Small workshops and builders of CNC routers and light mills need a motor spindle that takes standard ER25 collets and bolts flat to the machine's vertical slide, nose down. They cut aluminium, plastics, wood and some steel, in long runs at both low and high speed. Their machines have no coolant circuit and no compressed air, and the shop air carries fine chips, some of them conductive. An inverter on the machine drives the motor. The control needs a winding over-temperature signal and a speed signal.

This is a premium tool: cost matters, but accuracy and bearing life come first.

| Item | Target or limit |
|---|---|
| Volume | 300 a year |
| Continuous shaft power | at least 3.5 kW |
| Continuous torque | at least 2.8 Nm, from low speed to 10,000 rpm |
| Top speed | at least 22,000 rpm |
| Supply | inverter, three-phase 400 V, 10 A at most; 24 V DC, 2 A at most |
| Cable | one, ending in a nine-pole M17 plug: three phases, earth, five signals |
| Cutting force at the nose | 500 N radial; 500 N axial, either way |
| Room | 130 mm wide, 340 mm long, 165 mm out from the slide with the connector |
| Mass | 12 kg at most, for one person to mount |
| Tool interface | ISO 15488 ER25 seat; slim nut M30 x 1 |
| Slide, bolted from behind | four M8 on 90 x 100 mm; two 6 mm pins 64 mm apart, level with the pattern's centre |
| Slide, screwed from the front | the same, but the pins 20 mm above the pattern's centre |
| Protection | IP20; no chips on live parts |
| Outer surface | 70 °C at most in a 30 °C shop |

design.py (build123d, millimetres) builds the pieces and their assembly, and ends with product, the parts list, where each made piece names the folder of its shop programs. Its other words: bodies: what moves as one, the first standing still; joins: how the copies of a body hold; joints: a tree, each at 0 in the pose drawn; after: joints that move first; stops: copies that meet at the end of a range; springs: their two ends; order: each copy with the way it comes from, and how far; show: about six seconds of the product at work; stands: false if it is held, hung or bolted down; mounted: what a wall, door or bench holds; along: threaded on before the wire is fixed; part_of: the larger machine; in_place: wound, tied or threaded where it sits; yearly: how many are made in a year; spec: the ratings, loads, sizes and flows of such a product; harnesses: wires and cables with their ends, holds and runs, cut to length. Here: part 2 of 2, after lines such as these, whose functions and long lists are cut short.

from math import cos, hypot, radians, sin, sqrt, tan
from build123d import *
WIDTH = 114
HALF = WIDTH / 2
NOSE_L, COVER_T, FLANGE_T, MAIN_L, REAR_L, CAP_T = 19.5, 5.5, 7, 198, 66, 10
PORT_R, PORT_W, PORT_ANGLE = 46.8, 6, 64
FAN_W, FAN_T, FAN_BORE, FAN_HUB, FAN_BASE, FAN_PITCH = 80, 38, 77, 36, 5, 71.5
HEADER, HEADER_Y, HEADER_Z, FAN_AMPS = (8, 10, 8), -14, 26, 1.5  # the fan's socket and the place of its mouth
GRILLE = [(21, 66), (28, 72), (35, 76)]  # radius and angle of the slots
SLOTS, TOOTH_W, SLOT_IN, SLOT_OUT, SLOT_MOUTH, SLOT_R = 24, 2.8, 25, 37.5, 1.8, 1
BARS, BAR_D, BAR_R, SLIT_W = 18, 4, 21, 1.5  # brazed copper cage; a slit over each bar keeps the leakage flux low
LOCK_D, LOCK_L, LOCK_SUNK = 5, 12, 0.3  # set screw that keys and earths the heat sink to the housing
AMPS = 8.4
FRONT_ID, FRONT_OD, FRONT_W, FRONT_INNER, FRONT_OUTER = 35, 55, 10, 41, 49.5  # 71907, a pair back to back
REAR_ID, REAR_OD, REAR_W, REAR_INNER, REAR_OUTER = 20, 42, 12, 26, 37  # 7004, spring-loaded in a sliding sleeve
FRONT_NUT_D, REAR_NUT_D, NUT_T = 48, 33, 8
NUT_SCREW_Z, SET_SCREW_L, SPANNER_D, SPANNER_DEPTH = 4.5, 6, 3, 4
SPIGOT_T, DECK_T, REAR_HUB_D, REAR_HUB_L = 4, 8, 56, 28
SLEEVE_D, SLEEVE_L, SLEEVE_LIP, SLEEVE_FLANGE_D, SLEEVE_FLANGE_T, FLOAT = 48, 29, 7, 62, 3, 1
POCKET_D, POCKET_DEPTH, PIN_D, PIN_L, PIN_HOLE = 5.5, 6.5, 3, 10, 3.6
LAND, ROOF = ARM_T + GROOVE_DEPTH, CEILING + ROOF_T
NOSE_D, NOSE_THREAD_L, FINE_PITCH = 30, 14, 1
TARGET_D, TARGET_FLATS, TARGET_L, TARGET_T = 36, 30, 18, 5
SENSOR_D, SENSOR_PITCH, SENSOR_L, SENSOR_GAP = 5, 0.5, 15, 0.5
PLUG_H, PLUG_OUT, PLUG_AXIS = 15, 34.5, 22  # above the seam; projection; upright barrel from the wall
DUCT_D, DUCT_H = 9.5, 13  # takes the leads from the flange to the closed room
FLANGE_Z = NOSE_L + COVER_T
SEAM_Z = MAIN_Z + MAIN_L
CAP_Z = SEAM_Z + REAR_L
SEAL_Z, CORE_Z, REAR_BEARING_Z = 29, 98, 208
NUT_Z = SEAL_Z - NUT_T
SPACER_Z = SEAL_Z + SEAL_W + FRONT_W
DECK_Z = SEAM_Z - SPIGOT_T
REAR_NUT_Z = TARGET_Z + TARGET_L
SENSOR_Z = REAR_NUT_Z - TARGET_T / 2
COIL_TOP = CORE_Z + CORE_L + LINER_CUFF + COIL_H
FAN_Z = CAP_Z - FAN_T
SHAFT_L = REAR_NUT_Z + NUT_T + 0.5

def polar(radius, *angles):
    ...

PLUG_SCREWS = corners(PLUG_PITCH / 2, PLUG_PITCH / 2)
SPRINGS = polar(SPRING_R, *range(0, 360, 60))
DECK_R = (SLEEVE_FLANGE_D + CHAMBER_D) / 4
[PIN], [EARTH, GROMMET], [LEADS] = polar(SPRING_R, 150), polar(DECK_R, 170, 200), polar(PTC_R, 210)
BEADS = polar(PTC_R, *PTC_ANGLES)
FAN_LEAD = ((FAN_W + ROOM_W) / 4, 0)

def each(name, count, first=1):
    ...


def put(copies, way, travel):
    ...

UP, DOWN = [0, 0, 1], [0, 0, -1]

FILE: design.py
def thread(d, start, end, male=False, pitch=FINE_PITCH):
    return {"male": male, "d": d, "pitch": pitch, "from": [0, 0, start], "to": [0, 0, end]}


def made(name, material, finish, **more):
    return {name: {"folder": name.lower().replace(" ", "_"), "material": material, "finish": finish, **more}}


def loop(*angles):
    """The way round the guard, which lets the rear housing be lifted and laid aside on its leads."""
    return [[x, y, SEAM_Z + DUCT_H - 1] for x, y in polar(DECK_R, *angles)]


# Screws that are set in threadlocker, with the piece that takes their thread; the others have ribbed washers
LOCKED = [(each("Front seat screw", 4) + ["Lock screw-1"], "Main housing-1"), (each("Cover screw", 6), "Front seat-1"),
          (each("Set screw", 2), "Front locknut-1"), (each("Set screw", 2, 3), "Rear locknut-1"), (each("Holder screw", 2), "Rear seat-1"),
          (each("Connector screw", 4), "Rear housing-1"), (each("Fan screw", 4), "Cap-1")]
FRONT_BEARING = "hybrid angular contact ball bearing 71907 AC P4 35x55x10, 25 deg, sealed and greased, matched for 240 N preload"
REAR_BEARING = "angular contact ball bearing 7004 C P4 20x42x12, sealed and greased"
LABYRINTH = "five-stage steel labyrinth seal 35x55x6"
CONNECTOR = "M17 angled swivel receptacle with flange seal, 3 + PE poles 630 V 14 A, 5 signal poles"
FAN = "high-pressure axial fan 80x80x38 24 V 36 W with Micro-Fit socket"

product = {
    "name": "Air-cooled ER25 motor spindle",
    "yearly": 300,
    "part_of": "CNC milling machine",
    "stands": False,
    "mounted": ["Main housing-1"],
    "pieces": {
        **made("Main housing", "aluminium 6061-T6", "#36363c anodised aluminium"),
        **made("Rear housing", "aluminium 6061-T6", "#36363c anodised aluminium"),
        **made("Cap", "aluminium 6061-T6", "#d6d3ce anodised aluminium"),
        **made("Front seat", "steel C45", "blackened steel"),
        **made("Front cover", "steel C45", "blackened steel"),
        **made("Heat sink", "aluminium 6063-T6", "aluminium"),
        **made("Stator core", "electrical steel NO20", "steel"),
        **made("Slot liner", "aramid paper", "#e8dfc0 plastic"),
        **made("Slot wedge", "aramid paper", "#e8dfc0 plastic"),
        **made("Winding", "copper winding", "copper"),
        **made("Shaft", "nitriding steel 31CrMoV9", "steel", threads=[
            thread(NOSE_D, 0, NOSE_THREAD_L, True), thread(FRONT_ID, NUT_Z, SEAL_Z, True), thread(REAR_ID, REAR_NUT_Z, SHAFT_L, True)]),
        **made("Rotor core", "electrical steel NO20", "steel"),
        **made("Rotor bar", "copper ETP", "copper"),
        **made("End ring", "copper CuCr1Zr", "copper"),
        **made("Balance ring", "brass C360", "brass"),
        **made("Inner spacer", "bearing steel 100Cr6", "steel"),
        **made("Outer spacer", "bearing steel 100Cr6", "steel"),
        **made("Front locknut", "alloy steel 42CrMo4", "blackened steel", threads=[thread(FRONT_ID, 0, NUT_T)]),
        **made("Rear locknut", "alloy steel 42CrMo4", "blackened steel", threads=[thread(REAR_ID, 0, NUT_T)]),
        **made("Rear seat", "steel C45", "blackened steel"),
        **made("Sliding sleeve", "bearing steel 100Cr6", "steel"),
        **made("Preload spring", "spring steel", "steel"),
        **made("Target ring", "steel C45", "blackened steel"),
        **made("Sensor holder", "aluminium 6061-T6", "aluminium"),
        "Front bearing inner": {"bought": FRONT_BEARING, "material": "steel", "finish": "steel", "grams": 28},
        "Front bearing outer": {"bought": FRONT_BEARING, "material": "steel", "finish": "steel", "grams": 47},
        "Rear bearing inner": {"bought": REAR_BEARING, "material": "steel", "finish": "steel", "grams": 20},
        "Rear bearing outer": {"bought": REAR_BEARING, "material": "steel", "finish": "steel", "grams": 46},
        "Labyrinth inner": {"bought": LABYRINTH, "material": "steel", "finish": "steel"},
        "Labyrinth outer": {"bought": LABYRINTH, "material": "steel", "finish": "steel"},
        "Fan frame": {"bought": FAN, "material": "PBT-GF30", "finish": "black plastic", "grams": 120},
        "Fan impeller": {"bought": FAN, "material": "PBT-GF30", "finish": "black plastic", "grams": 50},
        "Connector": {"bought": CONNECTOR, "material": "zinc", "finish": "nickel", "grams": 55},
        "Thermistor": {"bought": "triple PTC thermistor 130 C DIN 44082 with leads", "finish": "blue plastic"},
        "Speed sensor": {"bought": "inductive sensor M5x0.5, 15 long, 24 V PNP 5 kHz with leads", "material": "stainless steel 303", "finish": "steel",
                         "grams": 2, "threads": [thread(SENSOR_D, 0, SENSOR_L, True, SENSOR_PITCH)]},
        "Sensor nut": {"bought": "ISO4035 M5x0.5"},
        "Grommet": {"bought": "silicone grommet 4x7x8", "material": "silicone", "finish": "black rubber"},
        "Fan grommet": {"bought": "silicone grommet 1.8x4x2", "material": "silicone", "finish": "black rubber"},
        "O-ring": {"bought": "ORING 83x2", "material": "rubber NBR"},
        "Guide pin": {"bought": f"spring pin ISO 8752 {PIN_D}x{PIN_L}", "material": "spring steel", "finish": "steel"},
        "Lock washer": {"bought": "ribbed lock washer 4.3x7x0.5", "material": "spring steel", "finish": "zinc steel"},
        "Fan washer": {"bought": "ISO7089 M4"},
        "Lock screw": {"bought": f"ISO4026 M{LOCK_D}x{LOCK_L}"},
        "Set screw": {"bought": "brass-tipped set screw M4x6", "material": "steel", "finish": "blackened steel",
                      "threads": [thread(4, 0, -SET_SCREW_L, True, 0.7)]},
        "Front seat screw": {"bought": "ISO10642 M6x20"},
        "Cover screw": {"bought": "ISO10642 M4x12"},
        "Rear seat screw": {"bought": "ISO4762 M4x16"},
        "Housing screw": {"bought": "ISO4762 M4x50"},
        "Cap screw": {"bought": "ISO4762 M4x16"},
        "Fan screw": {"bought": "ISO4762 M4x45"},
        "Holder screw": {"bought": "ISO4762 M3x12"},
        "Earth screw": {"bought": "ISO4762 M4x8"},
        "Connector screw": {"bought": "ISO4762 M2.5x8"},
    },
    "bodies": {
        "frame": ["Main housing-1"],  # with the rear outer ring, which the shaft lifts by a tenth as it warms
        "sleeve": ["Sliding sleeve-1"],
        "rotor": ["Shaft-1", "Rotor core-1", *each("Rotor bar", BARS), *each("End ring", 2), *each("Front bearing inner", 2), "Inner spacer-1",
                  "Labyrinth inner-1", "Front locknut-1", "Rear bearing inner-1", "Target ring-1", "Rear locknut-1", *each("Set screw", 4),
                  *each("Balance ring", 2)],
        "impeller": ["Fan impeller-1"],
    },
    "joins": [
        ["Guide pin-1", "Rear seat-1", "press"],
        ["Grommet-1", "Rear seat-1", "press"],
        ["Fan grommet-1", "Rear housing-1", "press"],
        ["Stator core-1", "Heat sink-1", "press"],
        ["Rear seat-1", "Main housing-1", "press"],
        *[[hub, "Shaft-1", "press"] for hub in ["Rotor core-1", *each("Balance ring", 2), *each("Front bearing inner", 2), "Rear bearing inner-1"]],
        *[[bar, ring, "braze"] for bar in each("Rotor bar", BARS) for ring in each("End ring", 2)],
        # Slow retaining compound on the fin tips, the heat sink's foot and the front hub; it also seals the motor from below
        *[[liner, "Main housing-1", "glue"] for liner in ("Heat sink-1", "Front seat-1")],
        *[[screw, tapped, "glue"] for screws, tapped in LOCKED for screw in screws],
        *[[liner, "Stator core-1", "glue"] for liner in each("Slot liner", SLOTS)],
        *[[copy, "Winding-1", "glue"] for copy in [*each("Slot liner", SLOTS), *each("Slot wedge", SLOTS), "Thermistor-1"]],
    ],
    "joints": [
        {"name": "spindle", "type": "hinge", "on": "frame", "moves": "rotor", "at": [0, 0, SPACER_Z], "axis": DOWN},
        {"name": "fan", "type": "hinge", "on": "frame", "moves": "impeller", "at": [0, 0, FAN_Z + FAN_T / 2], "axis": UP},
        {"name": "float", "type": "slide", "on": "frame", "moves": "sleeve", "at": [0, 0, DECK_Z], "axis": UP, "range": [-FLOAT, 0]},
    ],
    "stops": [{"joint": "float", "at": -FLOAT, "between": ["Sliding sleeve-1", "Rear seat-1"]},
              {"joint": "float", "at": 0, "between": ["Sliding sleeve-1", "Rear bearing outer-1"]}],
    "springs": [{"copy": spring, "from": ["frame", [x, y, DECK_Z - POCKET_DEPTH]], "to": ["sleeve", [x, y, DECK_Z + FLOAT]]}
                for spring, (x, y) in zip(each("Preload spring", 6), SPRINGS)],
    "order": [
        {"group": "cage", "steps": [
            {"put": ["Rotor core-1"]}, put(each("Rotor bar", BARS), UP, 120), put("End ring-1", DOWN, 20), put("End ring-2", UP, 20)]},
        # The balance rings go into the cage cold; the pack is shrunk on as one at 220 C, which tightens their hubs in the end rings
        {"group": "pack", "steps": [{"put": ["@cage"]}, put("Balance ring-1", DOWN, 20), put("Balance ring-2", UP, 20)]},
        {"group": "shaft", "steps": [
            {"put": ["Shaft-1"]}, put("@pack", UP, 180),
            put(["Front bearing inner-2", "Front bearing outer-2"], DOWN, 80), put("Inner spacer-1", DOWN, 70), put("Outer spacer-1", DOWN, 70),
            put(["Front bearing inner-1", "Front bearing outer-1"], DOWN, 60), put(["Labyrinth inner-1", "Labyrinth outer-1"], DOWN, 50),
            put("Front locknut-1", DOWN, 40), put("Set screw-1", [1, 0, 0], 15), put("Set screw-2", [-1, 0, 0], 15)]},
        {"group": "stator", "steps": [
            {"put": ["Stator core-1"]}, put(each("Slot liner", SLOTS), UP, 110), {"put": ["Winding-1"], "in_place": "wound"},
            put(each("Slot wedge", SLOTS), UP, 130), put("Thermistor-1", UP, 15), put("Heat sink-1", DOWN, 160)]},
        {"group": "lid", "steps": [
            {"put": ["Cap-1"]}, put(["Fan frame-1", "Fan impeller-1"], DOWN, 20), put(each("Fan washer", 4), DOWN, 15),
            put(each("Fan screw", 4), DOWN, 50)]},
        # The heat sink is turned by hand until its seat shows under the lock screw's hole. Its bond cures upright at 50 C, so that
        # the warm housing doesn't pull on it at work; the lock screw is tightened and the front seat bonded once all is cold again
        {"put": ["Main housing-1"]}, put("@stator", UP, 190), put("Lock screw-1", [-1, 0, 0], 25),
        put("Front seat-1", DOWN, 50), put(each("Front seat screw", 4), DOWN, 25),
        put("@shaft", DOWN, 250), put("Front cover-1", DOWN, 40), put(each("Cover screw", 6), DOWN, 20),
        {"group": "deck", "steps": [
            {"put": ["Rear seat-1"]}, put("Guide pin-1", UP, 20), put("Grommet-1", UP, 20), put("O-ring-1", DOWN, 25), put("O-ring-2", UP, 10)]},
        put("@deck", UP, 50), put(each("Lock washer", 4), UP, 20), put(each("Rear seat screw", 4), UP, 20),
        put(each("Preload spring", 6), UP, 15), put("Sliding sleeve-1", UP, 50),
        put(["Rear bearing inner-1", "Rear bearing outer-1"], UP, 45), put("Target ring-1", UP, 30), put("Rear locknut-1", UP, 20),
        put("Set screw-3", [1, 0, 0], 15), put("Set screw-4", [-1, 0, 0], 15),
        put("Lock washer-13", UP, 20), put("Earth screw-1", UP, 25),
        {"group": "pickup", "steps": [
            {"put": ["Sensor holder-1"]}, put("Speed sensor-1", [-1, 0, 0], 20), put("Sensor nut-1", [-1, 0, 0], 20)]},
        put("@pickup", UP, 30), put(each("Holder screw", 2), UP, 25),
        # The connector's elbow swivels aside for the key, but is drawn in one with the flange
        {"group": "hood", "steps": [
            {"put": ["Rear housing-1"]}, put("Fan grommet-1", UP, 55), put("Connector-1", [1, 0, 0], 20),
            *[{"put": [screw], "path": [[8.5, 0, 0], [0, 2 * y, 0]]} for screw, (y, _) in zip(each("Connector screw", 4), PLUG_SCREWS)]]},
        put("@hood", UP, 40), put(each("Lock washer", 4, 5), UP, 40), put(each("Housing screw", 4), UP, 80),
        put("@lid", UP, 45), put(each("Lock washer", 4, 9), UP, 15), put(each("Cap screw", 4), UP, 25),
    ],
    # The stator comes with its leads, and the rear seat's grommet is threaded over them. All leads are drawn out through the duct
    # and crimped there. From the rear seat the earth goes on through bare faces, the lock screw and the ribbed washers
    "harnesses": [{
        "name": "Spindle", "after": "Thermistor-1",
        "ends": {
            "plug": {"on": "Rear housing-1", "drawn": "Connector-1", "by": "M17 9", "at": [HALF, 0, SEAM_Z + DUCT_H], "out": [-1, 0, 0],
                     "fitted_in_place": True},
            "winding": {"on": "Winding-1", "by": "lead", "at": [*LEADS, COIL_TOP], "out": UP, "row": [1, -1.7, 0], "pitch": 2.5},
            "ptc": {"on": "Thermistor-1", "by": "lead", "at": [*BEADS[-1], COIL_TOP + 2], "out": UP, "row": [1, 0, 0], "pitch": 1.2},
            "lug": {"on": "Earth screw-1", "by": "ring M4", "at": [*EARTH, DECK_Z], "out": [1, 3, 0], "row": UP},
            "sensor": {"on": "Speed sensor-1", "by": "lead", "at": [-TARGET_D / 2 - SENSOR_GAP - SENSOR_L, 0, SENSOR_Z],
                       "out": [-1, 0, 0], "row": UP, "pitch": 1},
            "fan": {"on": "Fan frame-1", "by": "Micro-Fit 2", "at": [(FAN_W + HEADER[0]) / 2, HEADER_Y, FAN_Z + HEADER_Z], "out": [0, 1, 0], "row": UP}},
        "holds": {
            "grommet": {"by": "Grommet-1", "at": [*GROMMET, DECK_Z - DECK_T / 2], "along": UP},
            "roof": {"by": "Fan grommet-1", "at": [*FAN_LEAD, SEAM_Z + ROOF], "along": UP},
            "fork": {"at": loop(110)[0], "along": [*polar(1, 200)[0], 0]}},
        "runs": [["plug", 135, *loop(-30, -60, -90, -120), "grommet", 25, "winding"], ["grommet", 26, "ptc"],
                 ["plug", 95, *loop(30, 60), "fork", 32, "lug"], ["fork", 50, "sensor"],
                 ["plug", 16, "roof", 90, [FAN_LEAD[0], 24, FAN_Z + 12], [FAN_LEAD[0], 24, FAN_Z + 30], "fan"]],
        "wires": [
            *[[net, f"plug.{k}", f"winding.{k}", f"AWG16 PTFE 600 V {colour}", AMPS] for k, net, colour in ((1, "U", "brown"), (2, "V", "black"), (3, "W", "grey"))],
            ["PE", "plug.4", "lug.1", "AWG16 PTFE 600 V green-yellow"],
            ["PTC1", "plug.5", "ptc.1", "AWG26 PTFE 600 V blue", 0.01], ["PTC2", "plug.6", "ptc.2", "AWG26 PTFE 600 V blue", 0.01],
            ["+24V", "plug.7", "fan.1", "AWG24 PTFE 600 V red", FAN_AMPS], ["0V", "plug.8", "fan.2", "AWG24 PTFE 600 V black", FAN_AMPS],
            ["+24V", "plug.7", "sensor.1", "AWG26 PTFE 600 V brown", 0.02], ["0V", "plug.8", "sensor.2", "AWG26 PTFE 600 V blue", 0.02],
            ["SPEED", "plug.9", "sensor.3", "AWG26 PTFE 600 V black", 0.01]],
    }],
    "show": [{"move": {"fan": 720}, "seconds": 1.5}, {"move": {"spindle": 2160, "fan": 3600}, "seconds": 4.5, "steady": True}],
    "spec": {
        "size": [WIDTH + PLUG_OUT, WIDTH, CAP_Z + CAP_T], "grams": 9700, "volts": 400, "watts": 4000, "ip": 20,
        "mates": [["Shaft-1", "ER25M chuck"], ["Main housing-1", "M8"]],
        "loads": [{"on": "Shaft-1", "newtons": 500, "way": [1, 0, 0], "at": [0, 0, 0]}, {"on": "Shaft-1", "newtons": 500, "way": UP, "at": [0, 0, 0]},
                  {"joint": "spindle", "newton_metres": 3.2}],
        "work": [{"drive": "spindle", "by": "motor", "out": "spindle", "travel": 360, "newtons": 3200, "rated": 3600}],  # at 4 and 4.5 kW
        "flows": [{"of": "air", "bar": 0.0065, "in": [GRILLE[1][0], 0, CAP_Z + CAP_T - 1], "out": [PORT_R, 0, FLANGE_Z + 1], "bore": 4}],
    },
}
